**Kick-off: sidewalk delivery robot**

Our dealers' customers, mostly supermarkets and parcel depots, can't staff the last kilometre. We'll build them an electric sidewalk delivery robot. It drives itself along pavements under remote supervision and hands over goods from two separately locked compartments. Plan for 100 a year.

What it has to do:

- Stay within 1,100 mm long, 700 mm wide and 1,000 mm high, and 140 kg empty. The legal class sets the 700 mm, and also a top speed of 6 km/h, which customers want in full.
- Carry 15 kg in each compartment. Either one must take a parcel of 200 x 280 x 400 mm.
- Climb an 8 degree slope fully laden, and stay parked on it with the power off.
- Take the 20 mm lips at crossings from a standstill. Some routes also have 80 mm steps.
- Turn round in one sweep within 3.5 m.
- Run 7 hours on a charge, from -20 to 40 °C, in rain.
- Let any bystander stop it at once.
- Survive the public: people will lean on its top with 300 N, and an 80 kg person will step on any low ledge.
- When it is dead, let one person push it away and get both parcels out.

Dealers do the servicing. They have hand tools and no lift, so the battery must come out with the robot on its wheels. A scraped outside should be replaceable one area at a time, and a puncture must never strand it.

Aim for a build cost of 18,000 US dollars, with no more than 90,000 dollars of tooling for the whole product. Processes and suppliers are open.

The designer's answer:

**What the pavement asks**

I size for the limit: 140 kg plus 30 kg of goods, so 170 kg or 1,668 N. On 8 degrees that pulls back with 232 N. Rolling at 2 % adds 33 N. With two driven wheels of 122 mm radius, each needs 16 N m.

For the structure I set 4 kN rearward on one front wheel, since the front meets kerbs first. A rear wheel gets 1 kN rearward and three times its static load, 1,250 N.

**Two parcels inside the envelope**

The battery is the heaviest single item at 12 kg, so it goes low between the axles. The cargo deck lies above it at 355 mm, which puts the compartment floors at 365 mm. Two compartments 370 mm high, stacked, would reach 1,105 mm: too tall. Side by side, they would need doors in both sides, and each would be only 230 mm deep: a 200 mm parcel fits, but little wider does. So they stand in line, 305 and 365 mm long, each the full 460 mm deep.

Both open to the right. One door over both would show each customer the other's goods, so there are two. They open only to 100 degrees so that they can pass each other. The left wall is free for a 12 inch display. The computer and most fuses stand in the nose, behind a hinged, locked cover.

**Push, hold and turn**

Hub motors would save the gearboxes, but a parking brake at the wheel must then hold 14 N m by itself. I use a 250 W motor with a 25:1 gearbox on each rear wheel. The motor's 0.75 N m gives about 17 N m at the wheel after losses, and 3,250 rpm becomes 130 rpm, or 6.0 km/h. A spring-applied brake of only 2 N m on the motor's tail holds 50 N m at the wheel.

The gears have 17 and 85 teeth in both stages, hobbed and case hardened. A bump and a lip together put 1.6 kN on the wheel, 62 mm outboard of the larger output bearing. The other bearing is 52 mm inboard, so the larger one carries 3.5 kN. A 6005 has a static rating of about 6.5 kN. The 25 mm shaft there sees 99 N m, or 65 MPa, and its 20 mm gear seat 67 N m, or 85 MPa.

Skid steering needs no steering gear, but it must scrub the tyres sideways: 0.8 x 1,668 N x 0.275 m is 367 N m. Two driven wheels 530 mm apart would need 84 N m each, and mine peak at 48. So the front wheels steer. Turning a standing tyre takes about 0.8 x 417 N x 25 mm, or 8 N m; both need some 16 N m at the crank, and the bought servo gives 25. It turns the wheels 37 degrees inside and 25 outside.

A kerb against one wheel slips the servo's 55 N m clutch at about 1 kN in the tie rod. When both wheels strike squarely, the rods balance and the clutch stays still, so rods and steering arms must bear the full load: up to 4 kN each, for which the arms and their M8 screws have yet to be worked out.

Each front wheel hangs on two milled aluminium wishbones, and each rear one on a welded trailing arm that carries its gearbox. The springs give 16 N/mm at each wheel, so the 30 kg payload lowers the robot by about 5 mm out of 30 mm of bump travel. The tyres are foam filled, 245 x 80 mm, on split aluminium rims: there is no air to lose.

**Frame, skin and strangers' feet**

The chassis is 30 x 30 x 2 mm steel tube, sawn, drilled in jigs, welded and powder coated as one. It needs jigs but no tools. Two 6 mm plates of S355 carry the front pivots, closed into a box by two 4 mm webs. I estimate 80 MPa per kN on one wheel at the worst spot, so 4 kN uses most of the steel's strength; that needs testing.

Injection tools for a roof over 900 mm long would break the tooling budget. The outer covers are therefore vacuum-formed 3 mm ASA with 3 degrees of draft on the panels, trimmed by router. The cargo walls are 2 mm aluminium, laser cut and folded. A folded liner would have seams for spilt milk to find, so each liner is one rotationally moulded HDPE tub.

Two lidars stand on low corner shelves, where they see beside the wheels. These are the ledges that invite a foot. A tapered 6 mm bar runs under both: 785 N at 209 mm from its support, on a section 32 mm deep, gives 160 MPa, and the taper keeps it near 170 farther out. A hard step can double that to 340, which is 45 % more than S235 bears, so the bar is of S355, like the front plates. Five 8 mm ribs carry a push on the roof down to the top plate.

The stop button tops the roof. It has two contacts, which act through a safety relay on two contactors, the driver's torque-off input and the brakes' only supply. The same relay drops the drives when someone lifts a brake release lever.

**Cables, building and service**

Harnesses pass the front subframe in one slot and run rearward under the deck through two guide plates. Two trunks climb through the nose to the roof. The drives' leads cross from arm to chassis in free bends.

Assembly starts with the welded frame, then front corners, steering, and the rear arms with their drives already fitted. Belly pan and battery follow, then deck, cargo box, covers, doors, nose and roof, and the wheels last. For a battery change, the right skirt and two clamps come off and the pack slides out sideways.

**Against the brief**

The model that follows doesn't have the changes that are still open below; it can't be released without them.

- Size and mass: met, 970 x 638 x 906 mm and 120 kg against 1,100 x 700 x 1,000 mm and 140 kg.
- Payload and parcel: the smaller doorway is 232 x 310 mm with 456 mm clear behind it, so the parcel fits; the frame is sized for 15 kg in each.
- Speed: met at 24 V, 6.0 km/h at the motors' rated load; with less load or downhill they would run faster, so I set the driver to hold them to 3,250 rpm. Whether they still reach that as the pack sinks to 21 V has to be worked out from their no-load speed.
- Slope: met, about 17 N m against 14 at the 150 kg that it weighs laden; at the mass limit it would need 16. Parking: met on paving that grips, 50 N m against 14; only the rear wheels are braked, and nose downhill, with just the front compartment loaded and the centre of mass taken as 0.35 m up, they need a grip of about 0.37. Ice gives about 0.1 and the robot would slide, so its supervisors' instructions bar icy slopes.
- 20 mm lip: with half the weight in front, 550 N of push is needed and 790 N is there at peak, but the tyres need a grip of 0.66, or 0.73 with only the front compartment loaded. Dry paving gives about 0.8, so the margin is thin, and wet paving, at about 0.5, is too slippery. So I have its computer take lips aslant, one wheel at a time, which halves the grip needed: to be tested, above all in the wet.
- 80 mm step: missed from a standstill. It needs 2.3 kN. Driving all four wheels would add two gearboxes and motors, which the price won't bear, so I ask the buyer: can the routes avoid such steps?
- Turning: met, about 3.0 m over the outer corner against 3.5.
- Seven hours: missed if it drives throughout. 1,260 Wh allows 180 W on average, but computer, sensors, display and coils can take 130 W, and rolling on the level some 70 W. The pack must grow past 1,400 Wh by what frost takes, which is to be tested; that adds weight and needs room.
- Cold, heat and rain: seals and sealed units are in place; to be tested.
- Bystander's stop: met by layout, with the button 0.9 m up and within 0.6 m of every edge; stopping distance to be tested.
- Leaning and stepping: the bar holds a foot placed over a lidar, 2.1 times below yield. A hard step, which can double the load, leaves only 4 %, so it is to be tested there, as are a foot on the shelf's outer edge or on the wheel arch behind it, the lidar itself and the roof. At the bar's tip, 290 mm from the middle, it gives 440 MPa: missed, so the bar must be 10 mm thick instead of 6, for 264.
- Dead robot: latching levers free the brakes, and two pull cables behind the locked nose open the doors: met for the parcels. Pushing it away: missed, because the dead steering servo may hold the front wheels at their last angle. It needs a hand release, so that one person can set them straight; how a hand reaches it under the deck, and what keeps it engaged on the road, has to be worked out.
- Battery on its wheels, and no punctures: met. Single covers: partly met. Door skins are bonded, so a scraped door is changed whole. The rear cover comes off by itself: one of its upper screws is reached with the rear door open, the other through a plugged hole in the side panel, which would otherwise have to come off first. A thief reaches that one too, and the two lower ones from below, so only the screw behind the locked door keeps him from the rear latch and its release cable: whether the cover can be pried open there is to be tested. The side panel comes off only after the roof, which hides its upper screws, and the left skirt, whose arch liners hide two of the lower ones, and whose top edge bars the way of the pillars that these hold. Screws and pillars must move so that a dealer frees the panel from outside, yet a thief doesn't get at the door releases behind it: that has to be worked out. The band, too, comes off only after the roof, and brings the top plate with its electronics along; its fixing has to be worked out as well.
- Cost: not costed, neither the build at 18,000 dollars nor the tooling at 90,000; both need quotes before release. Welded tube, formed covers, moulded tubs and a bought servo serve it.

Weak spots that stay open: a full-speed kerb strike may exceed 4 kN, so its force must be measured, and the front plates or the speed near kerbs set by it; reversing hard into a kerb isn't covered by the rear arms' 1 kN, so they must be worked out for it; and the rear bar bends if the drives push it against a post at their peak, or under an 80 kg foot, so its 12 mm rod must grow to 20 mm, for some 110 MPa. The gearboxes leave 54 mm above the ground, enough for the 20 mm lips, and the doorways are smaller than the rooms behind them.

design.py (build123d, millimetres) builds the pieces and their assembly, and ends with product, the parts list, where each made piece names the folder of its shop programs. Its other words: bodies: what moves as one, the first standing still; joins: how the copies of a body hold; joints: a tree, each at 0 in the pose drawn; stops: copies that meet at the end of a range; loops: pins that close a linkage; couples: gears, screws, belts and cables; followers: pushed along until they touch; rolls: how it runs on the floor; springs: their two ends; cables: drawn only; order: each copy with the way it comes from, and how far; show: about six seconds of the product at work; along: threaded on before the wire is fixed; carries: the load of its use; yearly: how many are made in a year; spec: the ratings, loads, sizes and flows of such a product; drives: what moves each axis; tools: tool points with their payload; tolerances: datums, sizes and fits that matter, by piece. Part 1 of 6:

FILE: design.py
"""Sidewalk delivery robot. X runs rearward from the tip of the lidar shelves, Y to the robot's right, Z up from the ground."""
import math
from functools import cache

from build123d import *


# ---- Wheels
FRONT_X, REAR_X, AXLE_Z, TRACK = 215, 765, 122, 530
TYRE_W, TREAD_BLOCKS, TREAD_DEPTH = 80, 56, 3.5
BEAD_D, BEAD_W, RIM_D, RIM_FACE, CAP_D = 102, 28, 112, 34, 31  # 4 inch split rim; sizes along the axle count outward from the tyre's middle
BEAD_SQUEEZE, BEAD_STRETCH = 1.5, 2.5  # each flange presses the bead so far, and its knurled seat stretches it so far: 60 N m in the wet
BEAD_KNURL = 20  # from the split
RIM_SCREW_WELL, RIM_TAP, RIM_DRILL = (10.5, 3), 16, 20  # two M5 screws keep the halves shut while the wheel is off
SIDEWALL_RIB, FILLING_PLUGS, FILLING_PLUG_R, FILLING_PLUG_D = 86, (100, 215), 78, 10  # the rib's radius; the plugs that close the foam filling
BOLT_PCD, BOLT_WELL, BOLT_SEAT = 62, 22, 26
FLUTE, RAY = ((24, 12.5), (33, 15), (41, 19)), (45, 53)  # the curved flutes beside each bolt, and the rays outside it
FRONT_CLOCK, REAR_CLOCK = 2, 6  # how far the bolts stand off upright
HUB_D, HUB_IN, HUB_OUT, HUB_FLANGE, AXLE_END = 44, -24, 15, (78, -16, -6), 34

# ---- Skin. A plan is (front x, rear x, half width, front bow, front corner, rear bow, rear corner).
WALL, DRAFT, GAP = 3, 3, 2  # formed covers: wall, draft in degrees, gap between two
SEAM_X, TAIL_X = 231, 955
BODY_Y, SKIRT_Y, RETURN = 278, 285, 22  # half widths above and below the waist; depth of a panel's turned-in edge
SKIRT_Z, APRON_Z, WAIST_Z, PANEL_Z, EAVE_Z = 122, 228, 378, 382, 738
NOSE_PLAN = (73, 420, BODY_Y, 1100, 130, 4000, 40)
APRON_PLAN = (45, 330, SKIRT_Y - 1, 1100, 130, 4000, 40)
ROOF_PLAN = (50, 970, 300, 1120, 150, 4000, 50)
APRON_DRAFT, LEDGE_R, EDGE_R, HEM_R, NOSE_HEM = 2.6, 12, 20, 8, (5, 9)
SHOULDER = (908, 680, 50)  # the slope at the top rear: x at the eave, z at the tail, blend
HEEL = ((911, 229), (TAIL_X, 270))  # the slope at the bottom rear
FRONT_ARCH, REAR_ARCH, FENDER_ARCH = (211, 133, 157), (771, 130, 165), (SEAM_X, 85, 204)  # x, z, radius
FLARE_W, FLARE_H = 16, 7
SHELF_X, SHELF_Y, SHELF_R, SHELF_Z, SHELF_EDGE, FENDER_H = 50, 269, 50, 273, 10, 14
BAND_Z, BAND_TOP, BAND_INSET, BAND_EDGE, BAND_FLANGE, ROOF_Z = 740, 795, 20, 8, 64, 797
BAND_LEAN = math.degrees(math.atan2(BAND_INSET, BAND_TOP - BAND_Z))
ROOF_ROWS = [  # rings of the roof from the rim to the crown: front x, rear x, half width, z in front, z behind
    (49, 971, 301, 787, 787), (50.5, 969.5, 299.5, 802, 802), (52, 968, 298, 817, 817), (60, 963, 293, 827, 838), (82, 951, 277, 838, 855),
    (130, 905, 232, 854, 860), (195, 770, 168, 872, 867), (275, 540, 92, 882, 880), (356, 388, 14, 883, 883)]
BOSS_X, BOSS_Z, BOSS_R, BOSS_FOOT, BUTTON_HOLE = 374, 896, 34, 58, 22.3  # the hole is IEC 60947-5-1's
DISPLAY_X, DISPLAY_Z, DISPLAY_W, DISPLAY_H = 692, 559.5, 238, 177
SIDE_LAMP_X, SIDE_LAMP_Z, SIDE_LAMP_W, SIDE_LAMP_H = 487, 326, 192, 48
FRONT_LAMP_Z, FRONT_LAMP_W, FRONT_LAMP_H = 438, 212, 58
EYE_Z, EYES = 576, ((0, 44, 27), (-68, 43, 53))  # the front sensor windows: y, width, height
LOCK_X, LOCK_Z, LOCK_HOLE, LOCK_FLATS = 220, 422, 12.2, 10.5
CHARGE_Z, CHARGE_HOLE = 253, 22.5
UPSTAND, UPSTAND_INSET, UPSTAND_DRAFT, ARCH_BLEND = 15, 16, 10, 30  # the apron rises inside the nose and keeps water on its ledge
PANE_XS, PANE_W, PANE_TOP, PANE_SCREW_DX, PANE_SCREW_Z = (356, 691), 244, 781, 96, 775
PANE_FOOT, PANE_SILL, PANE_RUN_OUT = 744, 751, 18  # under the sill the recess runs out to the band's edge, so deep under its top edge
CAMERA_X, CAMERA_Z, CAMERA_HOLE = 523, 757, 14.5
CORNER_Z, CORNER_H = 766, 28
CORNER_LAMPS = {"Front": (205, 146, 49, 150), "Rear": (855, 203, 118, 124)}  # x, y of a point behind the lamp, its heading from -x, its width
CORNER_LENSES = {"Front": (0, 194, 168), "Rear": (822, 970, 228)}  # each lens lies between two x, outside a y
CORNER_LENS_T = 2  # smoked acrylic that passes half of the light
CORNER_SCREWS, CORNER_SCREW_Z = {"Front": (-48, 48), "Rear": (5, 42)}, 784  # along each lamp, from its middle
CORNER_LENS_ZS = (CORNER_Z - CORNER_H / 2 - 3, CORNER_SCREW_Z + 6)
TAIL_Y, TAIL_WINDOW, TAIL_LAMP_X = 170, (64, 26), 928  # the tail lamps look straight aft through the band
REFLECTOR, REFLECTOR_Y, REFLECTOR_Z = (70, 30, 4), 190, 325
CORNER_REACH = {"Front": 156, "Rear": 122}  # from that point to a little past the band's top edge
NOSE_TOE, APRON_FLANGE, BAND_HOLE, LIDAR_RING = 3, 68, 7, 52  # the nose's sides lean in by the draft
DOOR_SPLIT_X, DOOR_GAP, DOOR_PASS, DOOR_TOP = 539, 4, 6, 735  # the right side has two doors, and the front one passes the open rear one
ROOF_RIBS, ROOF_RIB_T, ROOF_RIB_Y, ROOF_RIB_ARCH = dict(zip("ABCDE", (BOSS_X - 50, BOSS_X + 50, 555, 700, 830))), 8, 256, (460, 55)  # the arch under them: span and height
NOSE_BLOCK_H, NOSE_RIB_W, NOSE_SEAL_END, TAPE, WAIST_SEAL_FREE = 68, 20, 200, 3, 6.5

TUBE, TUBE_WALL, NUT_HEAD, NUT_HOLE = 30, 2, 1.5, 9  # the last two: M6 rivet nut
WELD_BUSH_D, WELD_BUSH_HEAD, WELD_BUSH_TAP, WELD_BUSH_DRILL, WELD_GAP = 14, 20, 18, 24, 0.2  # M8 bushes through both walls carry the pivot brackets
DECK_Z, DECK_T, DECK_Y, DECK_END = 355, 3, 272, 946
RAIL_Y, RAIL_XS, RAIL_Z = 205, (165, 912), DECK_Z - DECK_T - NUT_HEAD - TUBE / 2
CROSS_XS, CRADLE_Z, CRADLE_Y, POST_Y = (395, 587, 895), 143, 220, 159
DECK_SCREW_XS, PAN_SCREW_YS = (230, 440, 650, 870), (-100, 100)
PLATE_T, PLATE_DX = 6, 35  # the two plates of the front subframe, from the axle
PLATE_FLARE, HARNESS_WINDOW, HARNESS_Z = (130, 196, 256), (196, 34), 303  # above the wishbones they widen to this half width, between these heights
JIG_HOLES = [(0, 190), (0, 260)]  # they hold each plate while its edges are broken, and in the welding jig
WEB_Y, WEB_T, WEB_ZS = 50, 4, (84, 280)  # two webs close them into a box, which takes the twist of one wheel on a kerb
GUARD_Z, HORN_Y, HORN_X, HORN_SCREW_X = 114, 45, 64, 82  # the guard passes over an 80 mm step while the laden nose dips
SHELF_BAR = (290, 32, 8)  # the bar under both lidar shelves: half length, depth in the middle and at the tips
BEAM_Z, BEAM_T, BEAM_LIP, LIDAR_PITCH = APRON_Z - 1, 3, 210, (36, 48)
LIDAR_W, LIDAR_TURN, LIDAR_PLUG_Z, LIDAR_PAD_R = 65, 50, 25, 36  # each lidar is turned so that its plug points inboard, past the steered tyre
LAMP_NOTCH = (210, 18)  # in the deck's edges, for the side lamps' housings
HORN_Z = BEAM_Z - BEAM_T - NUT_HEAD - TUBE / 2
GUARD_X, GUARD_Y, GUARD_D, GUARD_R = 108, 44, 16, 32
BAR_X, BAR_Z, BAR_D, BAR_R, BAR_ROOT = 961, 232, 12, 24, 888
PAN_Z, PAN_T = CRADLE_Z - TUBE / 2 - NUT_HEAD, 3
BATTERY, BATTERY_X, MAT_T, STRAP_DX, STRAP_SCREW_Y = (156, 340, 160), 491, 3, 48, 196
STRAP_W, PAD_L, PAD_Y, PAD_T, PAD_FREE = 30, 50, 142, 4.5, 6  # foam pads under the clamps: their room, and their thickness before they are squeezed
BATTERY_SOCKET, BATTERY_GRIP = (44, 16, 85, 145), (60, 22, 30, 42)  # on the pack's right end: width, how far each stands out, and from which height to which
GUIDE, GUIDE_SLOT, GUIDE_Z = (330, 68), (296, 30), RAIL_Z - TUBE  # the plates that carry the cables under two cross members

BUMP, DROOP = 30, 10  # wheel travel up and down from where the empty robot stands
KINGPIN_Y, UPRIGHT_T, SPINE, EAR_Z, EAR_T = 205, 32, (-42, -22), 23, 14
INNER_Y, OUTER_Y, WISHBONE_ZS = 68, 173, (95, 165)
WISHBONE_L, WISHBONE_T, EYE_CHAMFER = OUTER_Y - INNER_Y, 22, 4
PIN_D, INNER_PIN, OUTER_PIN, PIN_PLAY = 10, 120, 70, 0.2  # each pivot is one shoulder screw, whose shoulder runs right through reamed holes
INNER_END, OUTER_END = INNER_PIN / 2 - PIN_PLAY, OUTER_PIN / 2 - PIN_PLAY  # from the axle to the eyes' outer faces
INNER_EYE, OUTER_EYE = PLATE_DX + PLATE_T / 2 + 1.3, UPRIGHT_T / 2 + 1.15  # from the axle to the eyes' inner faces: a bush flange and the play
FRONT_EYES = ((160, 335), (OUTER_Y, 193))  # y and z of the front damper's eyes
KNUCKLE_R, KNUCKLE_H, KNUCKLE_FACE, STUB_D, STUB_L = 15, 43.8, 33, 16, 21
SET_SCREW_Y, STUB_GROOVE = 18, (12, 5.5)  # the set screw that retains the stub axle; its groove's diameter and width
ARM_L, ARM_INBOARD, ARM_T, BALL_Z, TIE_DROP = 60, 7, 10, 135, 8  # the inner balls lie lower, so the rods pass under the upper wishbones at full lock and bump
ARM_EYE_R, ARM_TAPER = 10, 10  # the steering arm widens from its eye to its root, on the wheel's side, by this angle
SERVO_X, SERVO_D, SERVO_H, SERVO_PCD, HORN_PCD, SERVO_PLATE_T = 335, 70, 128, 58, 25, 5
CRANK_L, CRANK_Y, CRANK_T, STEER = 56, 20, 8, 34.5  # the crank's swing gives 37 degrees at the inner wheel and 25 at the outer
TIE_L, TIE_FLATS, TIE_IN = math.hypot(SERVO_X - CRANK_L - FRONT_X - ARM_L, KINGPIN_Y - CRANK_Y, TIE_DROP), 12, 26
CRANK_DOWEL, CRANK_DOWEL_SEAT, SERVO_DOWEL_HOLE = 6, 5.97, 6.1  # two of them, pressed into the crank, carry the steering torque; the servo's holes take up the scatter of their pitch

PIVOT_X, PIVOT_Z, PIVOT_D, PIVOT_PIN, PIVOT_T, PIVOT_BEND, SLEEVE_D = 634, 161, 12, 120, 6, 10, 24
PIVOT_W = PIVOT_PIN - 2 * PIN_PLAY  # the pin's shoulder runs right through both cheeks
SLEEVE_L = PIVOT_W - 2 * PIVOT_T - 2.7  # less two bush flanges and the play
PIVOT_BOLTS = ((-36, CRADLE_Z), (36, CRADLE_Z), (0, 179))
SWING_Y, SWING_T, CASE_PCD = 203, 8, 84  # the arm plate's inner face
REAR_EYES, REAR_DAMPER_Y = ((860, 303), (869, 108)), 181  # x and z
EYE_BOSS_D, EYE_BOSS_L, EYE_D, EYE_W = 20, 24, 20, 16  # welded bosses carry the rear dampers' pins; an eye, with its play, passes the M28 preload ring
TEETH, MODULES, BACKLASH = (17, 85), (1, 1.25), 0.1  # pinion and wheel; first and second stage: 25:1
LAY_X, MOTOR_X, CASE_TILT = sum(TEETH) * MODULES[1] / 2, sum(TEETH) * sum(MODULES) / 2, 55
COVER_Y, JOINT_Y, FLOOR_Y, SNOUT_Y, SNOUT_D = 141, 156, 188, 219, 58  # sizes along the shafts count from the robot's middle
CASE_RS, CASE_WALL, MOTOR_PCD, MOTOR_PILOT = (68, 52), 11, 63, 40
LAY_GEAR, LAY_PINION, OUT_GEAR, MOTOR_PINION = (158, 170), (170, 187), (172, 186), (157, 171)
OUT_BEARING_Y, OUT_HUB_Y, END_PLAY, SHIM_T = 197, 158.5, 0.2, 1  # each shaft's shim is chosen from 0.2 to 1.8 to leave the end play
MOTOR_D, MOTOR_TAIL, BRAKE_L, BRAKE_PCD, ENCODER_PCD = 80, 66, 37, 66, 46
LEVER_Z, LEVER_T, LEVER_W, LEVER_KNEE, LEVER_L, LEVER_SWING = -17.5, 3, 12, 58, 140, 25  # the brake's hand release, reached from under the tail
KEY_TURN = 90 + REAR_CLOCK + 45 - (180 - CASE_TILT)  # the output key, from the line of the shafts
BEARINGS = {6001: (12, 17.1, 28, 8), 6003: (17, 22.8, 35, 10), 6005: (25, 32, 47, 12)}  # bore, inner ring, outside, width
N7 = 0.02  # how far a seat that grips an outer ring lies under size
SPRING_D, SPRING_SEATS = 38, {"Front": (32, 27), "Rear": (38, 38)}  # the seats, from the top and the low eye
SPRINGS = {"Front": (4.5, 7, 12.4), "Rear": (3.8, 10, 20)}  # wire, active coils, how far the empty robot presses it: 16 N/mm at each wheel

# ---- Upper body: folded aluminium, two moulded liners, doors
SHEET, RIGHT_Y, LEFT_Y, FLANGE_IN, BULKHEAD_X, BULKHEAD_Y, MAST_X = 2, 250, -238, 192, 189, 214, 120
FRAME_STARTS, FRAME_TOP_END = {"left": 175, "right": 208}, 893
TOP_Z = BAND_Z + WALL
ROOMS, ROOM_D, ROOM_H, LINER_WALL, LINER_R = (305, 365), 460, 370, 4, 14
LINER_BEAD, LINER_BEAD_R = 4, 30
LINER_XS, LINER_Y, STRIP_T = (196, 531), 240.5, 6  # each end has 3 of room for the moulding's 1 %
STRIP_XS, SILL_XS, SILL_Z, LINER_PAD_Y = (265, 360, 470, 558, 718, 883), ((290, 470), (595, 865)), 383, -180
SILL_SPACER = RIGHT_Y - SHEET - LINER_Y - NUT_HEAD
OPENINGS, OPENING_ZS, SEAL_W, SEAL_T, SEAL_FREE = ((265, 497), (570, 890)), (402, 712), 10, 8, 11  # a seal: width, room, and thickness before it is squeezed
DOOR_XS = (SEAM_X - GAP / 2 + DOOR_GAP, DOOR_SPLIT_X)
HINGE_XS, NOSE_HINGE_X, HINGE_Y, HINGE_ZS, DOOR_SWING = tuple(x + 11 for x in DOOR_XS), SEAM_X - GAP / 2 - 11, 268, (470, 650), 100
HINGE_PITCH, LEAF_HOLES, DOOR_PLATE_ENDS, DOOR_PLATE_ZS = 48, (26, 39), (531, 930), (392, 725)
RIB, RIB_WALL, RIB_L, RIB_START, RIB_ZS = 15, 1.5, 270, 10, (HINGE_ZS[0] - 25, HINGE_ZS[1] + 25)  # each rib starts beside a hinge
HINGE_POST, HINGE_POST_ZS, HINGE_POST_OFFSET = (20, 6), (363, 733), 1
LATCH_XS, LATCH_Z, LATCH_CASE, LATCH_PITCH, BOLT_Y, BOLT_STROKE = (520, 915), 540, (16, 44, 76), 92, 230, 8
EJECTOR_Z, EJECTOR_RANGE = -30, (-2, 18)  # the sprung pin that pushes a door ajar
RELEASE_X, RELEASE_Y, RELEASE_ZS, RELEASE_STROKE, RELEASE_BEND = 202, -254, (605, 635), 12, 30  # behind the locked nose, a knob for each latch pulls its bolt through a cable
RELEASE_BRACKET, RELEASE_SCREW_PITCH, RELEASE_Z, RELEASE_PASS = (26, 28, 76), 60, 24, (913, 680)  # then: where the cable leaves a latch, and where the rear one passes the left frame
STRIKER_DX, STRIKER_HOLES, TONGUE_H, HOOK = -1.7, (3, 34), 16, 5  # its holes: offset and pitch; how deep the bolt stands behind the hook
CLEAT, CLEAT_T, CLEAT_L, CLEAT_HOLE, CLINCH_HOLES = 35, 3, 30, 26, {4: 5.4, 5: 6.4}
PANEL_CLEAT_XS, SKIRT_CLEAT_XS, PAN_CLEAT_XS, TAIL_CLEAT_Y, TAIL_CLEAT_Z = (290, 665, 850), (255, 620, 895), (440, 545), 120, 630
PANEL_SCREW_Y, SKIRT_SCREW_Y, TAIL_SCREW_X = WALL + CLEAT_HOLE - BODY_Y, SKIRT_Y - WALL - CLEAT_HOLE, TAIL_X - WALL - CLEAT_HOLE
PANEL_PLUG = 13  # the plugged hole in the side panel through which the rear cover's upper left screw is reached
PILLAR = WAIST_Z + UPSTAND - WALL - DECK_Z  # threaded pillars carry the apron and the side panel's foot
HAT, HAT_PITCH, VESA, GASKET_T, GASKET_FREE = (236, 100, 20), (280, 70), 75, 2, 3  # the display's bracket and gasket
KEEPER_X, KEEPER_Y, KEEPER_ZS, KEEPER_T, KEEPER_SCREW_XS = LOCK_X - 5.2, -266, (394, 411), 3, (183, 197)  # the faces that hold the lock's cam, forward and outward
EAVE_SCREWS = {"left": [(x, PANEL_SCREW_Y) for x in (230, 500)], "right": [(x, 262) for x in (300, 480, 680, 850)]}
BAND_SCREWS = EAVE_SCREWS["left"] + EAVE_SCREWS["right"] + [(x, PANEL_SCREW_Y) for x in PANEL_CLEAT_XS]
BROW_SCREWS = [(100, -100), (100, 100)]
APRON_SCREWS = [(106, -60), (106, 60), (142, -208), (142, 208)]
BULKHEAD_SCREWS = {"foot": [(BULKHEAD_X + 16, y) for y in (-110, 110)], "head": [(BULKHEAD_X - 14, y) for y in (-170, 170)]}
MAST_Y, MAST_HEAD_Y = 95, 60  # the head is narrower, so a driver passes it to the foot
MAST_SCREWS = {end: [(MAST_X + 13, -y), (MAST_X + 13, y)] for end, y in (("foot", 80), ("head", 22))}
TRUNKS, POWER_TRUNK = [(158, -42), (158, 42)], (160, 84)  # where the harnesses pass deck and top plate, and the breaker's leads the deck
ARCH_LINER_R, ARCH_LINER_SPAN, ARCH_LINER_W, ARCH_LINER_AT = 183, 65, 56, (37.5, 99.5)
LAMP_BOX, LAMP_BOARD, LAMP_POSTS, LAMP_FEET = (196, 51, 20), (186, 40), 120, 60

# ---- Electrics. A unit is (length, width, height, pitch of its screws along and across, their thread, fins).
UNITS = {
    "Traction driver": (170, 130, 42, 140, 90, 5, 9), "Breaker": (48, 74, 44, 26, 52, 5, 0), "Contactor": (48, 74, 56, 26, 52, 5, 0),
    "Second contactor": (48, 74, 56, 26, 52, 5, 0), "Brake relay": (44, 50, 30, 26, 32, 4, 0), "Steering fuse": (44, 50, 44, 26, 32, 4, 0),
    "Computer": (130, 170, 50, 100, 140, 4, 9), "Branch fuse box": (70, 44, 30, 54, 28, 4, 0), "Converter": (74, 74, 32, 56, 56, 4, 6),
    "Fuse box": (90, 60, 34, 70, 40, 4, 0), "Safety relay": (46, 90, 44, 28, 70, 4, 0), "Feed fuse": (44, 50, 30, 26, 32, 4, 0), "Brake resistor": (60, 165, 30, 36, 145, 4, 4),
    "Traffic light camera": (30, 30, 22, 20, 20, 3, 0), "Depth camera": (40, 26, 26, 28, 14, 3, 0), "Fan": (50, 50, 15, 40, 40, 4, 0), "Speaker": (52, 52, 6, 42, 42, 4, 0)}
UNDER_DECK = {"Traction driver": (735, 0), "Contactor": (812, 148), "Second contactor": (812, -148), "Brake relay": (682, 160), "Steering fuse": (682, -160), "Brake resistor": (312, 0)}
ON_DECK = {"Fan": (150, 135), "Speaker": (150, -135)}
ON_BULKHEAD = {"Computer": (140, 605), "Breaker": (180, 475), "Feed fuse": (182, 408), "Converter": (-165, 430), "Branch fuse box": (-165, 505), "Fuse box": (-48, 620), "Safety relay": (0, 510)}
UNIT_FOOT = 4  # these and the units under the deck are screwed through wells from the side that stays open
ON_MAST = {"Traffic light camera": (EYES[1][0], EYE_Z), "Depth camera": (EYES[0][0], EYE_Z)}
MODULES_ON_TOP = {"Camera hub": (300, 0, 90, 70, 24), "Router": (480, 110, 110, 76, 30), "Inertial unit": (480, -70, 40, 34, 16), "Satellite aerial": (620, 0, 82, 60, 22)}  # x, y and size
CORNER_LEDS, CORNER_LED = {"Front": (138, 222), "Rear": (893, 243)}, (44, 14, 34)
SWITCH_AT, RESET_AT = (45, 515), (-55, 515)
PLUGS = {"small": (4, 20), "power": (4, 35), "data": (8, 35), "Ethernet": (10, 45)}  # how much thicker than its cable each kind is, and how far it stands out
BOARD_PLUGS = {name: (-38, 14 * k - 46) for k, name in enumerate(("Left lamp", "Right lamp", "Front latch", "Rear latch", "Front lamp", "Fan", "Left corners", "Right corners"))} | {"Supply": (15, -52), "CAN": (15, 52)}
BOARD, BOARD_PITCH, BOARD_AT, BOARD_POST = (100, 130), (90, 120), (-150, 615), 10


# ======================================================================================================== Ways to draw
LOW, HIGH = (Align.CENTER, Align.CENTER, Align.MIN), (Align.CENTER, Align.CENTER, Align.MAX)
CLEARANCE = {3: 3.4, 4: 4.5, 5: 5.5, 6: 6.6, 8: 9}
PITCHES = {3: 0.5, 4: 0.7, 5: 0.8, 6: 1, 8: 1.25, 10: 1.5, 12: 1.75}
HANDS = (-1, 1)  # left, right


def sin(degrees):
    return math.sin(math.radians(degrees))


def cos(degrees):
    return math.cos(math.radians(degrees))


def tan(degrees):
    return math.tan(math.radians(degrees))


def side(y):
    """The upright plane at y, with the product's x and z as its own x and y; it looks toward -Y."""
    return Plane.XZ.offset(-y)


def block(x0, x1, y0, y1, z0, z1):
    return Solid.make_box(abs(x1 - x0), abs(y1 - y0), abs(z1 - z0), Plane((min(x0, x1), min(y0, y1), min(z0, z1))))


def circle_of(pcd, count, start=0.0, x=0.0):
    return [(x + pcd / 2 * cos(start + 360 * k / count), pcd / 2 * sin(start + 360 * k / count)) for k in range(count)]


def corners(a, b, x=0.0, y=0.0):
    return [(x + i * a / 2, y + j * b / 2) for i in HANDS for j in HANDS]


def drills(d, points, plane=Plane.XY, depth=30.0):
    """Holes to subtract, square to the plane and so deep to each side of it."""
    with BuildPart() as holes:
        with Locations(plane):
            with Locations(*points):
                Cylinder(d / 2, 2 * depth)
    return holes.part


def belt(*circles):
    """The outline that a belt makes round circles (x, y, r), taken anticlockwise."""
    runs = []
    for (x0, y0, r0), (x1, y1, r1) in zip(circles, circles[1:] + circles[:1]):
        out = math.degrees(math.atan2(y1 - y0, x1 - x0) - math.acos((r0 - r1) / math.hypot(x1 - x0, y1 - y0)))
        runs.append((out, (x0 + r0 * cos(out), y0 + r0 * sin(out)), (x1 + r1 * cos(out), y1 + r1 * sin(out))))
    with BuildSketch() as outline:
        with BuildLine():
            for (x, y, r), before, after in zip(circles, runs[-1:] + runs[:-1], runs):
                CenterArc((x, y), r, before[0], (after[0] - before[0]) % 360)
                Line(after[1], after[2])
        make_face()
    return outline.sketch


def folded(plane, t, *points, radius=None):
    """The section of bent sheet: points on its middle line; the inside radius is t, unless one is given."""
    with BuildSketch(plane) as strip:
        with BuildLine():
            FilletPolyline(*points, radius=(radius or t) + t / 2)
        trace(line_width=t)
    return strip.sketch


def lands(z, *steps, bore=False, edge=0.5):
    """A turned profile as (diameter, z) from z upward through steps (diameter, end), with its outside corners chamfered."""
    points, way = [], -1 if bore else 1
    for k, (d, end) in enumerate(steps):
        first = edge * (k == 0 or way * (d - steps[k - 1][0]) > 2 * edge)
        last = edge * (k == len(steps) - 1 or way * (d - steps[k + 1][0]) > 2 * edge)
        points += [(d - 2 * way * first, z)] * bool(first) + [(d, z + first), (d, end - last)] + [(d - 2 * way * last, end)] * bool(last)
        z = end
    return points


def turned(outside, inside=None):
    """A solid about z from its profiles, each (diameter, z) upward."""
    inside = inside or [(0, outside[0][1]), (0, outside[-1][1])]
    with BuildPart() as part:
        with BuildSketch(Plane.XZ):
            Polygon(*[(d / 2, z) for d, z in outside + inside[::-1]], align=None)
        revolve(axis=Axis.Z)
    return part.part


def rod(d, z0, z1):
    return Solid.make_cylinder(d / 2, abs(z1 - z0), Plane.XY.offset(min(z0, z1)))


LEAD_IN = 0.5


def seat(d, mouth, floor):
    """A bore to subtract, with a lead-in at its mouth."""
    way = 1 if floor > mouth else -1
    return turned([(d + 2 * LEAD_IN, mouth), (d, mouth + way * LEAD_IN), (d, floor)][::way])


def ring(outside, inside, z0, z1):
    return turned([(outside, z0), (outside, z1)], [(inside, z0), (inside, z1)])


def toothed(module, teeth):
    """An involute gear of 20 degrees with a tooth on +x."""
    pitch = module * teeth / 2
    base, tip, root = pitch * cos(20), pitch + module, pitch - 1.25 * module
    roll = lambda r: math.degrees(math.sqrt(max(r * r / base / base - 1, 0)) - math.acos(min(base / r, 1)))
    half = lambda r: 90 / teeth - math.degrees(BACKLASH / 2 / pitch) + roll(pitch) - roll(r)
    low = max(base, root + 0.3 * module)
    flank = [(root, half(low) + math.degrees(0.22 * module / root)), *((r, half(r)) for r in (low, (low + tip) / 2, tip))]
    up, down, after = ([(r * cos(turn + way * a), r * sin(turn + way * a)) for r, a in flank] for turn, way in ((0, -1), (0, 1), (360 / teeth, -1)))
    with BuildLine() as tooth:
        for points in (up, down):
            Line(*points[:2])
            ThreePointArc(*points[1:])
        Line(up[-1], down[-1])
        Line(down[0], after[0])
    with BuildSketch() as gear:
        add(Face(Wire([turn * edge for turn in PolarLocations(0, teeth).local_locations for edge in tooth.edges()])))
    return gear.sketch


KEYS = {2: (1.2, 1.0), 3: (1.8, 1.4), 5: (3, 2.3), 6: (3.5, 2.8)}  # DIN 6885: width; depth in the shaft, depth in the hub


def key_plane(d, width, z):
    """The floor of a keyway on the +x side of a shaft."""
    return Plane((d / 2 - KEYS[width][0], 0, z), (0, 0, 1), (1, 0, 0))


def key_seat(d, width, length, z):
    with BuildPart() as slot:
        with BuildSketch(key_plane(d, width, z)):
            SlotOverall(length, width)
        extrude(amount=width)
    return slot.part


def keyway(d, width):
    return block(0, d / 2 + KEYS[width][1], -width / 2, width / 2, -400, 400)


# ======================================================================================================== Skin
def plan(form, inset=0.0, z=0.0, toe=0.0):
    """An outline seen from above, with bowed ends and round corners, drawn in by inset. With toe its sides close toward the front."""
    front, rear, half, bow, corner, back_bow, tail = form
    a, b = front, rear
    for _ in range(4):
        ya, yb = (half - inset / cos(toe) + (x - SEAM_X) * tan(toe) for x in (a, b))
        a = front + bow - math.sqrt((bow - inset) ** 2 - ya * ya)
        b = rear - back_bow + math.sqrt((back_bow - inset) ** 2 - yb * yb)
    with BuildSketch(Plane.XY.offset(z)) as outline:
        with BuildLine():
            ThreePointArc((a, ya), (front + inset, 0), (a, -ya))
            Line((a, -ya), (b, -yb))
            ThreePointArc((b, -yb), (rear - inset, 0), (b, yb))
            Line((b, yb), (a, ya))
        make_face()
        fillet(outline.vertices().sort_by(Axis.X)[:2], corner - inset)
        if tail > inset:
            fillet(outline.vertices().sort_by(Axis.X)[-2:], tail - inset)
    return outline.sketch


def band_inset(z):
    return (BAND_TOP - z) * tan(BAND_LEAN)


@cache
def roof_body(wall):
    """The roof as a solid, or with a wall the room under it."""
    front, rear, half = ROOF_PLAN[:3]
    rim = [e.position_at(k / n) for e in plan(ROOF_PLAN).wire().order_edges() for n in [2 * max(3, round(e.length / 90))] for k in range(n)]
    rows = ROOF_ROWS
    for _ in range(2):  # cutting the corners twice gives a fair run of rings
        rows = [rows[0], *(tuple(u + (v - u) * t for u, v in zip(a, b)) for a, b in zip(rows, rows[1:]) for t in (0.25, 0.75)), rows[-1]]
    rows = [rows[0], *rows[3:-3], rows[-1]]
    grid = [[Vector(x0 + (x1 - x0) * s, p.Y * y / half, z0 + (z1 - z0) * s) for p in rim for s in [(p.X - front) / (rear - front)]] for x0, x1, y, z0, z1 in rows]
    rings = []
    for k, ring in enumerate(grid):
        below, above = grid[max(k - 1, 0)], grid[min(k + 1, len(grid) - 1)]
        points, ways = [], []
        for j, p in enumerate(ring):
            ahead, behind = ring[(j + 1) % len(ring)] - p, p - ring[j - 1]
            ways.append((ahead.normalized() * behind.length ** 2 + behind.normalized() * ahead.length ** 2).normalized())
            out = ways[j].cross(above[j] - below[j]).normalized()
            q = p - out * math.copysign(wall, out.Z)
            points.append(Vector(q.X, q.Y, p.Z - wall) if k in (0, len(grid) - 1) else q)
        points, ways = points + points[:1], ways + ways[:1]
        spans = [(points[j:j + 3], [ways[j] * (points[j + 1] - points[j]).length, ways[j + 2] * (points[j + 2] - points[j + 1]).length]) for j in range(0, len(ring), 2)]
        rings.append(Wire([Edge.make_spline(run, ends, parameters=[0, 1, 2], scale=False) for run, ends in spans]))
    with BuildPart() as body:
        add(Solid.make_loft(rings))
        with BuildSketch(Plane.XZ.shift_origin((BOSS_X, 0, 0))) as bell:  # the boss of the stop button
            top, r, foot = BOSS_Z - wall, BOSS_R - wall * tan(25), BOSS_FOOT - wall * tan(16)
            Polygon((0, 868 - wall), (foot + 10, 868 - wall), (foot + 10, 874 - wall), (foot - 12, 882 - wall), (r, top), (0, top), align=None)
            fillet(bell.vertices().group_by(Axis.Y)[-1].sort_by(Axis.X)[-1], 9 - wall)
            fillet(bell.vertices().group_by(Axis.Y)[2], 12 + wall)
        revolve(axis=Axis((BOSS_X, 0, 0), (0, 0, 1)))
    return body.part


def make_roof():
    with BuildPart() as roof:
        add(roof_body(0))
        add(block(0, 1000, -400, 400, 0, ROOF_Z), mode=Mode.SUBTRACT)
        add(roof_body(WALL), mode=Mode.SUBTRACT)
        with Locations((BOSS_X, 0, BOSS_Z)):
            Cylinder(BUTTON_HOLE / 2, 4 * WALL, mode=Mode.SUBTRACT)
    return roof.part


def roof_rib(x):
    """Bonded under the roof, it stands on the top plate over both side frames. The harness passes under its arch."""
    foot, faces = TOP_Z + SHEET, [Plane.YZ.offset(x + h * ROOF_RIB_T / 2) for h in HANDS]
    crowns = [face.to_local_coords(roof_body(WALL).intersect(Face.make_rect(2000, 2000, face))[0]) for face in faces]
    with BuildPart() as rib:
        with BuildSketch(faces[0]):
            add(crowns[0])
            add(crowns[1], mode=Mode.INTERSECT)
            with Locations((0, foot)):
                Rectangle(2 * ROOF_RIB_Y, ROOF_Z - foot, align=(Align.CENTER, Align.MIN))
                Rectangle(2 * ROOF_RIB_Y, BOSS_Z - foot, align=(Align.CENTER, Align.MIN), mode=Mode.INTERSECT)
                RectangleRounded(ROOF_RIB_ARCH[0], 2 * ROOF_RIB_ARCH[1], 40, mode=Mode.SUBTRACT)
        extrude(amount=ROOF_RIB_T, dir=(1, 0, 0))
    return rib.part


def make_roof_rib_a():
    return roof_rib(ROOF_RIBS["A"])


def make_roof_rib_b():
    return roof_rib(ROOF_RIBS["B"])


def make_roof_rib_c():
    return roof_rib(ROOF_RIBS["C"])


def make_roof_rib_d():
    return roof_rib(ROOF_RIBS["D"])


def make_roof_rib_e():
    return roof_rib(ROOF_RIBS["E"])


@cache
def band_body(wall, edge=BAND_EDGE):
    with BuildPart() as body:
        loft([plan(ROOF_PLAN, band_inset(z) + wall / cos(BAND_LEAN), z) for z in (BAND_Z + wall, BAND_TOP + 12 + wall)], ruled=True)
        if wall < edge:
            fillet(body.faces().sort_by(Axis.Z)[0].edges(), edge - wall)
    return body.part


def on_band(x, way, z, depth=0.0):
    """The place on the band's sloping wall, depth under its face, with z pointing out. way: "left", "right", "front" or "rear"."""
    front, rear, half = ROOF_PLAN[:3]
    i = band_inset(z)
    at, out = {"left": ((x, i - half), (0, -1)), "right": ((x, half - i), (0, 1)), "front": ((front + i, 0), (-1, 0)), "rear": ((rear - i, 0), (1, 0))}[way]
    normal = Vector(out[0] * cos(BAND_LEAN), out[1] * cos(BAND_LEAN), -sin(BAND_LEAN))
    return Plane(Vector(*at, z) - normal * depth, (-out[1], out[0], 0), normal)


def corner_plane(which, hand):
    """The upright plane behind a corner lamp, looking out through it. hand: -1 left, 1 right."""
    x, y, heading, _ = CORNER_LAMPS[which]
    out = Vector(-cos(heading), hand * sin(heading), 0)
    return Plane((x, hand * y, CORNER_Z), (-out.Y, out.X, 0), out)


def corner_window(which, hand):
    with BuildPart() as window:
        with BuildSketch(corner_plane(which, hand)):
            RectangleRounded(CORNER_LAMPS[which][3], CORNER_H, 5)
        extrude(amount=200)
    return window.part


@cache
def corner_screws(which, hand):
    """The places on the band's face of the two screws that hold a corner lens, with z pointing out."""
    plane = corner_plane(which, hand)
    rays = [Axis(plane.from_local_coords((hand * u, CORNER_SCREW_Z - CORNER_Z, 0)), plane.z_dir) for u in CORNER_SCREWS[which]]
    hits = [max(band_body(0).find_intersection_points(ray), key=lambda hit: hit[0].dot(plane.z_dir)) for ray in rays]
    return [Plane(point, z_dir=normal) for point, normal in hits]


def tail_plane(hand):
    """The upright plane through a tail lamp, looking aft."""
    return Plane((TAIL_LAMP_X, hand * TAIL_Y, CORNER_Z), (0, 1, 0), (1, 0, 0))


def make_band():
    with BuildPart() as band:
        add(band_body(0))
        add(band_body(WALL), mode=Mode.SUBTRACT)
        split(bisect_by=Plane.XY.offset(BAND_TOP), keep=Keep.BOTTOM)
        extrude(band_opening(), amount=20, mode=Mode.SUBTRACT)
        with Locations(*[(x, y, BAND_Z) for x, y in BAND_SCREWS + BROW_SCREWS]):
            Cylinder(BAND_HOLE / 2, 4 * WALL, mode=Mode.SUBTRACT)
        for hand in (-1, 1):
            for sill, depth in ((PANE_SILL, BAND_INSET + 4), (PANE_FOOT, PANE_RUN_OUT)):
                with BuildSketch(side(hand * (ROOF_PLAN[2] - depth))):
                    add(pane_windows(sill))
                extrude(amount=30, dir=(0, hand, 0), mode=Mode.SUBTRACT)
            for which in CORNER_LAMPS:
                add([corner_window(which, hand), *(drills(CLEARANCE[3], [(0, 0)], place, 2 * WALL) for place in corner_screws(which, hand))], mode=Mode.SUBTRACT)
            with BuildSketch(tail_plane(hand)):
                RectangleRounded(*TAIL_WINDOW, 5)
            extrude(amount=ROOF_PLAN[1] - TAIL_LAMP_X, mode=Mode.SUBTRACT)
        with Locations(*[on_band(CAMERA_X, way, CAMERA_Z) for way in ("left", "right", "front", "rear")]):
            Cylinder(CAMERA_HOLE / 2, 3 * WALL, mode=Mode.SUBTRACT)
    return band.part


def band_opening():
    with BuildSketch(Plane.XY.offset(BAND_Z - 5)) as opening:
        add(plan(ROOF_PLAN, BAND_FLANGE))
        fillet(opening.vertices().sort_by(Axis.X)[-2:], 20)
    return opening.sketch


def pane_windows(sill):
    with BuildSketch() as windows:
        with Locations(*[(x, (PANE_TOP + sill) / 2) for x in PANE_XS]):
            Trapezoid(PANE_W + 4 - 2 * (sill - PANE_FOOT) / tan(84), PANE_TOP - sill, 84)
        fillet(windows.vertices().group_by(Axis.Y)[-1], 8)
        fillet(windows.vertices().group_by(Axis.Y)[0], 3.5)
    return windows.sketch


@cache
def nose_body(wall):
    tuck, rise = NOSE_HEM
    lean = math.degrees(math.atan2(tuck, rise))
    knee = PANEL_Z + rise + wall * tan(lean / 2)
    with BuildPart() as body:
        low = PANEL_Z - 12 - wall
        loft([plan(NOSE_PLAN, inset, z, NOSE_TOE) for inset, z in ((wall + (knee - low) * tan(lean), low), (wall, knee), (wall, EAVE_Z + 12 + wall))], ruled=True)
    return body.part


def nose_windows():
    """Seen from the front: x is -Y."""
    with BuildSketch() as windows:
        with Locations((0, FRONT_LAMP_Z)):
            SlotOverall(FRONT_LAMP_W, FRONT_LAMP_H)
        for y, w, h in EYES:
            with Locations((-y, EYE_Z)):
                RectangleRounded(w, h, 12)
    return windows.sketch


def lock_plane():
    return Plane((LOCK_X, (SEAM_X - LOCK_X) * tan(NOSE_TOE) - BODY_Y, LOCK_Z), (0, 0, -1), (-sin(NOSE_TOE), -cos(NOSE_TOE), 0))


def make_nose_cover():
    with BuildPart() as nose:
        add(nose_body(0))
        add(nose_body(WALL), mode=Mode.SUBTRACT)
        add(block(0, SEAM_X - GAP / 2, -300, 300, PANEL_Z, EAVE_Z - 0.5), mode=Mode.INTERSECT)
        with BuildSketch(Plane((NOSE_PLAN[0] + 20, 0, 0), (0, -1, 0), (-1, 0, 0))):
            add(nose_windows())
        extrude(amount=30, mode=Mode.SUBTRACT)
        with Locations(lock_plane()):
            Cylinder(LOCK_HOLE / 2, 4 * WALL, mode=Mode.SUBTRACT)
    return nose.part


def nose_strip(outer, inner, end, z):
    """A strip that follows the nose's outline between two insets, as far back as x = end."""
    with BuildSketch() as strip:
        add(plan(NOSE_PLAN, outer, 0, NOSE_TOE))
        add(plan(NOSE_PLAN, inner, 0, NOSE_TOE), mode=Mode.SUBTRACT)
        Rectangle(2 * end, 4 * BODY_Y, mode=Mode.INTERSECT)
    return Plane.XY.offset(z) * strip.sketch


def make_nose_rib():
    """Two of them lie on the nose blocks, and keep the cover in shape from its hinges to its lock."""
    with BuildPart() as rib:
        extrude(nose_strip(WALL + 0.05, WALL + NOSE_RIB_W, NOSE_SEAL_END, 0), amount=STRIP_T, dir=(0, 0, 1))
    return rib.part


def make_nose_foot_seal():
    """It lies on the apron's ledge against the upstand; the nose's hem presses it."""
    with BuildPart() as strip:
        extrude(nose_strip(UPSTAND_INSET - SEAL_FREE, UPSTAND_INSET, NOSE_SEAL_END, WAIST_Z), amount=SEAL_W, dir=(0, 0, 1))
    return strip.part


def make_nose_head_seal():
    """It hangs under the band; the nose's top edge presses it."""
    with BuildPart() as strip:
        extrude(nose_strip(0.4, 0.4 + SEAL_W, NOSE_SEAL_END, BAND_Z), amount=SEAL_W, dir=(0, 0, -1))
    return strip.part


@cache
def fender_body(wall):
    """The right lidar shelf, which sweeps up over the wheel."""
    x, z, r = FENDER_ARCH
    end = SEAM_X + 30
    toe = math.degrees(math.atan2(SHELF_Y + SHELF_R - SKIRT_Y - FLARE_H - 3.5, SEAM_X - SHELF_X))

    def outline(level):
        s = SHELF_R - wall - (level - APRON_Z) * tan(DRAFT)
        a = (SHELF_X + s * sin(toe), SHELF_Y + s * cos(toe))
        with BuildSketch(Plane.XY.offset(level)) as shape:
            with BuildLine():
                ThreePointArc(a, (SHELF_X - s, SHELF_Y), (SHELF_X, SHELF_Y - s))
                Polyline((SHELF_X, SHELF_Y - s), (end, SHELF_Y - s), (end, a[1] - (end - a[0]) * tan(toe)), a)
            make_face()
        return shape.sketch

    with BuildPart() as body:
        loft([outline(APRON_Z - 14 - wall), outline(WAIST_Z - 60)], ruled=True)
        with BuildSketch(side(SHELF_Y)) as crest:
            with Locations((x, z)):
                Circle(r + FENDER_H - wall)
            with Locations((-20, z)):
                Rectangle(x + 20, SHELF_Z - wall - z, align=Align.MIN)
            fillet([v for v in crest.vertices() if v.X > 0 and v.Y > APRON_Z], 60 + wall)
        extrude(amount=80, both=True, mode=Mode.INTERSECT)
        rim = [e for e in body.edges() if e.bounding_box().min.Z > SHELF_Z - wall - 0.1 and e.bounding_box().size.X > 1]
        fillet(rim, SHELF_EDGE - wall)
    return body.part


@cache
def apron_body(wall):
    with BuildPart() as body:
        loft([plan(APRON_PLAN, wall + (z - WAIST_Z + LEDGE_R) * tan(APRON_DRAFT), z) for z in (APRON_Z - 14 - wall, WAIST_Z - wall)], ruled=True)
        fillet(body.faces().sort_by(Axis.Z)[-1].edges(), LEDGE_R - wall)
        add([fender_body(wall), fender_body(wall).mirror(Plane.XZ)])
        form, top = (NOSE_PLAN[0], APRON_PLAN[1], *NOSE_PLAN[2:]), WAIST_Z + UPSTAND - wall
        loft([plan(form, UPSTAND_INSET + wall / cos(UPSTAND_DRAFT) + (z - WAIST_Z) * tan(UPSTAND_DRAFT), z, NOSE_TOE) for z in (WAIST_Z - wall - 2, top)], ruled=True)
        fillet(body.faces().sort_by(Axis.Z)[-1].edges(), 6 - wall)
    return body.part


def apron_opening():
    with BuildSketch() as opening:
        add(plan(APRON_PLAN, APRON_FLANGE))
        for x, half in ((BULKHEAD_X - 21, 5 - LEFT_Y), (NOSE_SEAL_END, SKIRT_Y - RETURN + 1)):
            with Locations((x, 0)):
                RectangleRounded(200, 2 * half, 5, align=(Align.MIN, Align.CENTER))
    return opening.sketch


def fender_arch():
    """What is cut from each side of the apron: the wheel arch, blended into the shelf's lower edge."""
    x, z, r = FENDER_ARCH
    with BuildSketch() as arch:
        with Locations((x, z)):
            Circle(r)
        Rectangle(x, APRON_Z, align=Align.MIN)
        fillet([v for v in arch.vertices() if 0 < v.X < x and v.Y > APRON_Z - 1], ARCH_BLEND)
    return arch.sketch


def charge_plane():
    return Plane((APRON_PLAN[0] + (CHARGE_Z - WAIST_Z + LEDGE_R) * tan(APRON_DRAFT), 0, CHARGE_Z), (0, -1, 0), (-cos(APRON_DRAFT), 0, sin(APRON_DRAFT)))


def make_apron():
    top = WAIST_Z + UPSTAND
    with BuildPart() as apron:
        add(apron_body(0))
        add(apron_body(WALL), mode=Mode.SUBTRACT)
        add(block(-10, SEAM_X - GAP / 2, -330, 330, APRON_Z, top + WALL), mode=Mode.INTERSECT)
        with BuildSketch(Plane.XY.offset(WAIST_Z - 2 * WALL)):
            add(apron_opening())
        extrude(amount=UPSTAND + 3 * WALL, dir=(0, 0, 1), mode=Mode.SUBTRACT)
        add(drills(CHARGE_HOLE, [(0, 0)], charge_plane(), 2 * WALL), mode=Mode.SUBTRACT)
        with Locations(*[(SHELF_X, hand * SHELF_Y, SHELF_Z) for hand in (-1, 1)]):
            Cylinder(LIDAR_RING / 2 + 1, 4 * WALL, mode=Mode.SUBTRACT)
        with Locations(*[(x, y, top) for x, y in APRON_SCREWS]):
            Cylinder(BAND_HOLE / 2, 4 * WALL, mode=Mode.SUBTRACT)
        for hand in (-1, 1):
            with BuildSketch(side(hand * SHELF_Y)):
                add(fender_arch())
            extrude(amount=60, dir=(0, hand, 0), mode=Mode.SUBTRACT)
    return apron.part


def tail_line(inset, bottom, top, front):
    """The side view of the body's rear: upright, with the slope at the top, drawn in by inset."""
    x, z, _ = SHOULDER
    slope = math.degrees(math.atan2(TAIL_X - x, EAVE_Z - z))
    knee = z - inset * tan(slope / 2)
    return [(front, bottom), (TAIL_X - inset, bottom), (TAIL_X - inset, knee), (TAIL_X - inset - (top - knee) * tan(slope), top), (front, top)]


@cache
def panel_body(wall):
    """The left side above the waist; the doors are cut from its mirror image."""
    def outline(y):
        inset = wall + (-y - BODY_Y + RETURN) * tan(DRAFT)
        with BuildSketch(side(y)) as shape:
            Polygon(*tail_line(inset, PANEL_Z + inset, EAVE_Z + 30 + wall, SEAM_X - 20 - wall), align=None)
            fillet(shape.vertices().group_by(Axis.X)[-1].sort_by(Axis.Y)[-1], SHOULDER[2] - inset)
        return shape.sketch

    with BuildPart() as body:
        loft([outline(wall - BODY_Y), outline(RETURN + 12 + wall - BODY_Y)], ruled=True)
        fillet([e for e in body.faces().sort_by(Axis.Y)[0].edges() if e.center().X > SHOULDER[0] - 20], EDGE_R - wall)
        fillet([e for e in body.faces().sort_by(Axis.Y)[0].edges() if e.center().Z < PANEL_Z + 10], HEM_R - wall)
    return body.part

def panel_shell(x0, x1, top):
    with BuildPart() as shell:
        add(panel_body(0))
        add(panel_body(WALL), mode=Mode.SUBTRACT)
        add(block(x0, x1, -BODY_Y - 5, RETURN - BODY_Y, PANEL_Z - 5, top), mode=Mode.INTERSECT)
    return shell.part


def display_window():
    with BuildSketch() as window:
        with Locations((DISPLAY_X, DISPLAY_Z)):
            RectangleRounded(DISPLAY_W + 2, DISPLAY_H + 2, 2.5)
    return window.sketch


def make_side_panel():
    with BuildPart() as panel:
        add(panel_shell(SEAM_X + GAP / 2, TAIL_X + 5, EAVE_Z))
        with BuildSketch(side(-BODY_Y)):
            add(display_window())
            add(cut_holes((PANEL_PLUG, [(TAIL_SCREW_X, TAIL_CLEAT_Z)])))
        extrude(amount=2 * WALL, both=True, mode=Mode.SUBTRACT)
    return panel.part


def make_panel_gasket():
    """Tape along the side panel's top and front edges; the band and the nose squeeze it to 2."""
    x, z, low, end = SEAM_X + TAPE / 2, EAVE_Z + (GAP - TAPE) / 2, PANEL_Z + NOSE_HEM[1], SHOULDER[0] - EDGE_R - TAPE
    with BuildPart() as tape:
        add([block(x - TAPE, x, -BODY_Y, TAPE - BODY_Y, low, z), block(x - TAPE, end, -BODY_Y, TAPE - BODY_Y, z, z + TAPE)])
    return tape.part


def make_waist_seal():
    """Under the side panel's hem; the skirt squeezes it by a quarter."""
    with BuildPart() as tape:
        with BuildSketch(Plane((SEAM_X + GAP / 2, RETURN - BODY_Y, PANEL_Z), (0, -cos(DRAFT), sin(DRAFT)), (-1, 0, 0))):
            with Locations((RETURN - HEM_R, 0)):
                Rectangle(SEAL_W, WAIST_SEAL_FREE, align=(Align.MAX, Align.MAX))
        extrude(amount=TAIL_X - EDGE_R - SEAM_X - GAP, dir=(1, 0, 0))
    return tape.part


def make_front_door_skin():
    with BuildPart() as skin:
        add(panel_shell(DOOR_XS[0], DOOR_SPLIT_X - DOOR_PASS, DOOR_TOP).mirror(Plane.XZ))
    return skin.part


def make_rear_door_skin():
    with BuildPart() as skin:
        add(panel_shell(DOOR_XS[1], TAIL_X + 5, DOOR_TOP).mirror(Plane.XZ))
    return skin.part


@cache
def skirt_body(wall):
    def outline(y):
        inset = wall + (-y - SKIRT_Y + RETURN) * tan(DRAFT)
        with BuildSketch(side(y)) as shape:
            with Locations((SEAM_X - 20 - wall, SKIRT_Z - 14 - wall)):
                Rectangle(TAIL_X - inset - SEAM_X + 20 + wall, WAIST_Z - inset - SKIRT_Z + 14 + wall, align=Align.MIN)
        return shape.sketch

    with BuildPart() as body:
        loft([outline(wall - SKIRT_Y), outline(RETURN + 12 + wall - SKIRT_Y)], ruled=True)
        fillet(body.faces().sort_by(Axis.Y)[0].edges().sort_by(Axis.X)[-1], EDGE_R - wall)
        fillet(body.faces().sort_by(Axis.Y)[0].edges().sort_by(Axis.Z)[-1], LEDGE_R - wall)
        for x, z, r in (FRONT_ARCH, REAR_ARCH):  # the lips of the wheel arches
            with Locations(Plane((x, wall - SKIRT_Y + 1, z), z_dir=(0, -1, 0))):
                r -= wall * tan(15)
                Cone(r + FLARE_W + 1 / tan(30), r + FLARE_W - FLARE_H / tan(30), FLARE_H + 1, align=(Align.CENTER, Align.CENTER, Align.MIN))
        add(block(SEAM_X - 20 - wall, TAIL_X + 30, -330, 0, SKIRT_Z - 14 - wall, PANEL_Z), mode=Mode.INTERSECT)
    return body.part


def skirt_outline():
    """What the router leaves of a skirt, seen from the side."""
    (hx, hz), (tx, tz) = HEEL
    with BuildSketch() as outline:
        Polygon((SEAM_X + GAP / 2, SKIRT_Z), (REAR_X, SKIRT_Z), (REAR_X, hz), (hx, hz), (tx + (tx - hx) / 4, tz + (tz - hz) / 4), (tx + (tx - hx) / 4, PANEL_Z), (SEAM_X + GAP / 2, PANEL_Z), align=None)
        for x, z, r in (FRONT_ARCH, REAR_ARCH):
            with Locations((x, z)):
                Circle(r, mode=Mode.SUBTRACT)
        fillet(outline.vertices().group_by(Axis.Y)[0], 8)
        with Locations((SIDE_LAMP_X, SIDE_LAMP_Z)):
            RectangleRounded(SIDE_LAMP_W, SIDE_LAMP_H, 10, mode=Mode.SUBTRACT)
    return outline.sketch


@cache
def make_left_skirt():
    with BuildPart() as skirt:
        add(skirt_body(0))
        add(skirt_body(WALL), mode=Mode.SUBTRACT)
        with BuildSketch(side(RETURN - SKIRT_Y)):
            add(skirt_outline())
        extrude(amount=2 * RETURN, mode=Mode.INTERSECT)
    return skirt.part


def make_right_skirt():
    with BuildPart() as skirt:
        add(make_left_skirt().mirror(Plane.XZ))
    return skirt.part


@cache
def rear_body(wall):
    (hx, hz), (tx, tz) = HEEL
    crease = (WAIST_Z + PANEL_Z) / 2
    upper = tail_line(0, tz, EAVE_Z + 20, 0)[2:4]
    with BuildPart() as body:
        with BuildSketch(side(0)) as profile:
            Polygon((hx - (tx - hx) / 2, hz - (tz - hz) / 2), (tx, tz), (tx, crease - 12), (tx - 5, crease), (tx, crease + 12), *upper, (860, EAVE_Z + 20), (860, hz - (tz - hz) / 2), align=None)
            fillet([v for v in profile.vertices() if v.X > tx - 6 and v.Y < crease + 20], 10)
            fillet(profile.vertices().group_by(Axis.X)[-1].sort_by(Axis.Y)[-1], SHOULDER[2])
            if wall:
                offset(amount=-wall, kind=Kind.INTERSECTION)
        extrude(amount=BODY_Y + wall, both=True)
    return body.part


def make_rear_cover():
    half = BODY_Y - RETURN - GAP
    with BuildPart() as cover:
        add(rear_body(0))
        add(rear_body(WALL), mode=Mode.SUBTRACT)
        add(block(880, TAIL_X + 5, -half, half, BAR_Z + 14, EAVE_Z), mode=Mode.INTERSECT)
    return cover.part


# ======================================================================================================== Chassis
def tube(length):
    """Square tube along x from 0."""
    with BuildPart() as part:
        with BuildSketch(Plane.YZ):
            RectangleRounded(TUBE, TUBE, 2 * TUBE_WALL)
            RectangleRounded(TUBE - 2 * TUBE_WALL, TUBE - 2 * TUBE_WALL, TUBE_WALL, mode=Mode.SUBTRACT)
        extrude(amount=length)
    return part.part


CROSS_L, POST_L = 2 * RAIL_Y - TUBE, RAIL_Z - CRADLE_Z - TUBE
TUBES = {  # length; holes in the +z wall, for rivet nuts; holes through both y walls, for weld bushes. An empty one vents the tube.
    "Rail": (RAIL_XS[1] - RAIL_XS[0], [x - RAIL_XS[0] for x in DECK_SCREW_XS], []),
    "Cross member": (CROSS_L, [CROSS_L / 2], []),
    "Cradle post": (POST_L, [], [PIVOT_BOLTS[2][1] - CRADLE_Z - TUBE / 2]),
    "Front cradle beam": (2 * CRADLE_Y, [CRADLE_Y + y for y in PAN_SCREW_YS], []),
    "Rear cradle beam": (2 * CRADLE_Y, [CRADLE_Y + y for y in PAN_SCREW_YS], [CRADLE_Y + h * POST_Y + y for h in HANDS for y, _ in PIVOT_BOLTS[:2]]),
    "Horn": (FRONT_X - PLATE_DX - PLATE_T / 2 - HORN_X, [HORN_SCREW_X - HORN_X], [])}


def drilled_tube(name):
    length, top, flank = TUBES[name]
    with BuildPart() as part:
        add(tube(length))
        for xs, d, plane, depth in ((top, NUT_HOLE, Plane.XY.offset(TUBE / 2), 2 * TUBE_WALL), (flank, WELD_BUSH_D, side(0), TUBE)):
            if xs:
                add(drills(d, [(x, 0) for x in xs], plane, depth), mode=Mode.SUBTRACT)
    return part.part


def make_rail():
    return drilled_tube("Rail")


def make_cross_member():
    return drilled_tube("Cross member")


def make_cradle_post():
    return drilled_tube("Cradle post")


def make_front_cradle_beam():
    return drilled_tube("Front cradle beam")


def make_rear_cradle_beam():
    return drilled_tube("Rear cradle beam")


def make_horn():
    return drilled_tube("Horn")


WELD_BUSH = lands(-TUBE, (WELD_BUSH_D - WELD_GAP, 0), (WELD_BUSH_HEAD, NUT_HEAD), edge=0.4)


def make_weld_bush():
    with BuildPart() as part:
        add(turned(WELD_BUSH))
        add(rod(8, -WELD_BUSH_TAP, NUT_HEAD), mode=Mode.SUBTRACT)  # M8
        add(rod(6.8, -WELD_BUSH_DRILL, NUT_HEAD), mode=Mode.SUBTRACT)
    return part.part


EYE_BOSS = lands(0, (EYE_BOSS_D, EYE_BOSS_L)), lands(0, (PIN_D, EYE_BOSS_L), bore=True)


def make_damper_boss():
    with BuildPart() as boss:
        add(turned(*EYE_BOSS))
    return boss.part
